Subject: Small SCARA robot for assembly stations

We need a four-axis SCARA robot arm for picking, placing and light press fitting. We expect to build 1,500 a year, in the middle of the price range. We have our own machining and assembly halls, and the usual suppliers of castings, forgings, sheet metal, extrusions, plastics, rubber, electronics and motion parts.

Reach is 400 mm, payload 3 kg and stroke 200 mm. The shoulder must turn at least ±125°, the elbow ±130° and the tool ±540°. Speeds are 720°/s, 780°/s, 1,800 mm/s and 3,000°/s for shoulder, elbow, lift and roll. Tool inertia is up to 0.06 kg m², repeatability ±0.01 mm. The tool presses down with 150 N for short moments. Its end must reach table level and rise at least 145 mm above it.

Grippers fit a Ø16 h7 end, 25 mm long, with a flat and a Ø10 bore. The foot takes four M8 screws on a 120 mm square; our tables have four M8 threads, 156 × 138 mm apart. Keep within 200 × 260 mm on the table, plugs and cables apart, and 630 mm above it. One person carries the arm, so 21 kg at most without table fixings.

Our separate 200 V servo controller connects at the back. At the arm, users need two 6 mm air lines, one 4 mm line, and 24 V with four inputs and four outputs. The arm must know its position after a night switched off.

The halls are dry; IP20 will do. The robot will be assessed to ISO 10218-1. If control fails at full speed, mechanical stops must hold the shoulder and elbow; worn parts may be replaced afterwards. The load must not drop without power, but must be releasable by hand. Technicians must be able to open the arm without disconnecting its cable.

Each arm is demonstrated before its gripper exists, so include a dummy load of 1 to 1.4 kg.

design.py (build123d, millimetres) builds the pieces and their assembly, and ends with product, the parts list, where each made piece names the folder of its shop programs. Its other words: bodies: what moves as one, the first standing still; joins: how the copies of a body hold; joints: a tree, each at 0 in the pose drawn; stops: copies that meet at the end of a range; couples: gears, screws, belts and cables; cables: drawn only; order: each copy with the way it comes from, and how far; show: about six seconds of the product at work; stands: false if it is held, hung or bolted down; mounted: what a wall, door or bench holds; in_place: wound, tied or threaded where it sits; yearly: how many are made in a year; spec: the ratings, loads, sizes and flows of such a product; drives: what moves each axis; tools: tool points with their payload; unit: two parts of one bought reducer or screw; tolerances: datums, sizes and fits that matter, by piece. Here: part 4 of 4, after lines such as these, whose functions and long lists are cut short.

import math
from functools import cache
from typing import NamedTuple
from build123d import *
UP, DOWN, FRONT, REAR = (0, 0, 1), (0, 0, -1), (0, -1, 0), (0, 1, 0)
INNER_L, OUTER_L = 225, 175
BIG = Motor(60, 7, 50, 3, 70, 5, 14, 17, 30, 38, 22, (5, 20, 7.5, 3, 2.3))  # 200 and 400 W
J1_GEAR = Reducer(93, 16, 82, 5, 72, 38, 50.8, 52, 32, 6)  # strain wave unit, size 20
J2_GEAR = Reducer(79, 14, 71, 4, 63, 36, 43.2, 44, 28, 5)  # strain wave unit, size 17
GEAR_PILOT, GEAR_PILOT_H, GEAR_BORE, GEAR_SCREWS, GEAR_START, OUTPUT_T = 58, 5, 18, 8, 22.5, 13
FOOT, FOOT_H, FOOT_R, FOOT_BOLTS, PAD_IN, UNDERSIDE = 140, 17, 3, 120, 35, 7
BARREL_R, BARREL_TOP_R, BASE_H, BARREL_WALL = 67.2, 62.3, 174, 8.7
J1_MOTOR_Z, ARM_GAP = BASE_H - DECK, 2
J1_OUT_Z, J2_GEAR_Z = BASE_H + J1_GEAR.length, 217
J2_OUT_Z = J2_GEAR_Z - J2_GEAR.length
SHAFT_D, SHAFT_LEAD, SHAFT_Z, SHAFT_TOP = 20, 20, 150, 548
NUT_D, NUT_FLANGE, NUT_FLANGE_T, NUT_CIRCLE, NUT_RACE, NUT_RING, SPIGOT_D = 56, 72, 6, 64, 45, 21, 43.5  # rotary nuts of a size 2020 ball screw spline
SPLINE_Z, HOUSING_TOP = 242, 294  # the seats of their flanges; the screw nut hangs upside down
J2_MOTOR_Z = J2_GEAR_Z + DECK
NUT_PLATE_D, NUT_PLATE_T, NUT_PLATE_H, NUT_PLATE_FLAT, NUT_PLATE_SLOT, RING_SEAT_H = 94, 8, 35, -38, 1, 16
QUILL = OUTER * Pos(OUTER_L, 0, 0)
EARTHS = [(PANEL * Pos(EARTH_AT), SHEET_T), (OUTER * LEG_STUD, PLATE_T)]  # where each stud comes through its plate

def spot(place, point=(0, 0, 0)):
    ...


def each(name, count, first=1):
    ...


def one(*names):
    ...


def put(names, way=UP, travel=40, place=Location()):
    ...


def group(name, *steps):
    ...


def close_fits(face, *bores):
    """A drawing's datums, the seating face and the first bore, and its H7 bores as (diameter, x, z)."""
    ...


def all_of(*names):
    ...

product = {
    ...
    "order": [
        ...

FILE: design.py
        # J1 and J2 are zeroed with a pin in their holes, J3 with a depth gauge from the nose's flange to the shaft's end, J4 with a square on the tool end's flat
        put(one("Cover"), UP, 320),
        put(each("Cover screw", 2)),
        put(each("Cover screw", 2, 3), UP, 30, EARTHS[1][0]),
        put(one("Power plug", "Signal plug"), REAR),
        group("table plate", {"put": one("Mounting plate")}, put(all_of("Foot dowel"))),
        put(["@table plate"], DOWN),  # the plate is bolted to the table first, and the robot is lowered onto its dowels
        put(all_of("Foot bolt")),
    ],
    "show": [
        {"move": {"J1": 55, "J2": 60, "J4": 180}, "seconds": 1.2},
        {"move": {"J3": -70}, "seconds": 0.5},
        {"move": {"J3": 0}, "seconds": 0.5},
        {"move": {"J1": -95, "J2": -85, "J4": -540}, "seconds": 1.8},
        {"move": {"J3": -70}, "seconds": 0.5},
        {"move": {"J3": 0}, "seconds": 0.5},
        {"move": {"J1": 0, "J2": 0, "J4": 0}, "seconds": 1.2},
    ],
    "tolerances": {
        "Base": close_fits((0, -J1_GEAR.circle / 2, BASE_H), (GEAR_PILOT, 0, BASE_H - 4), (BIG.pilot, 0, J1_MOTOR_Z + 4)),
        "Inner arm": close_fits((0, J1_GEAR.output / 2 - 2, J1_OUT_Z), (J1_GEAR.output, 0, J1_OUT_Z - 1), (J2_GEAR.output, INNER_L, J2_OUT_Z + 1)),
        "Outer arm frame": close_fits((0, J2_GEAR.circle / 2, J2_GEAR_Z), (GEAR_PILOT, 0, J2_GEAR_Z + 4), (BIG.pilot, 0, J2_MOTOR_Z - 4), (NUT_D, OUTER_L, SPLINE_Z - 8)),
        "Screw nut plate": close_fits((NUT_PLATE_D / 2 - 5, 0, 0), (NUT_D, 0, RING_SEAT_H / 2)),
    },
    "spec": {
        "grams": 19000 + 1600 + 1200,  # the robot, its mounting plate and the demonstration load
        "volts": 200,
        "watts": 400 + 200 + 100 + 100,
        "ip": 20,
        "mates": [["Base-1", f"holes {FOOT_BOLTS}"]],
        "loads": [{"on": "Ball screw spline shaft-1", "newtons": 150, "way": list(UP), "at": spot(QUILL, (0, 0, SHAFT_Z))}],
    },
}
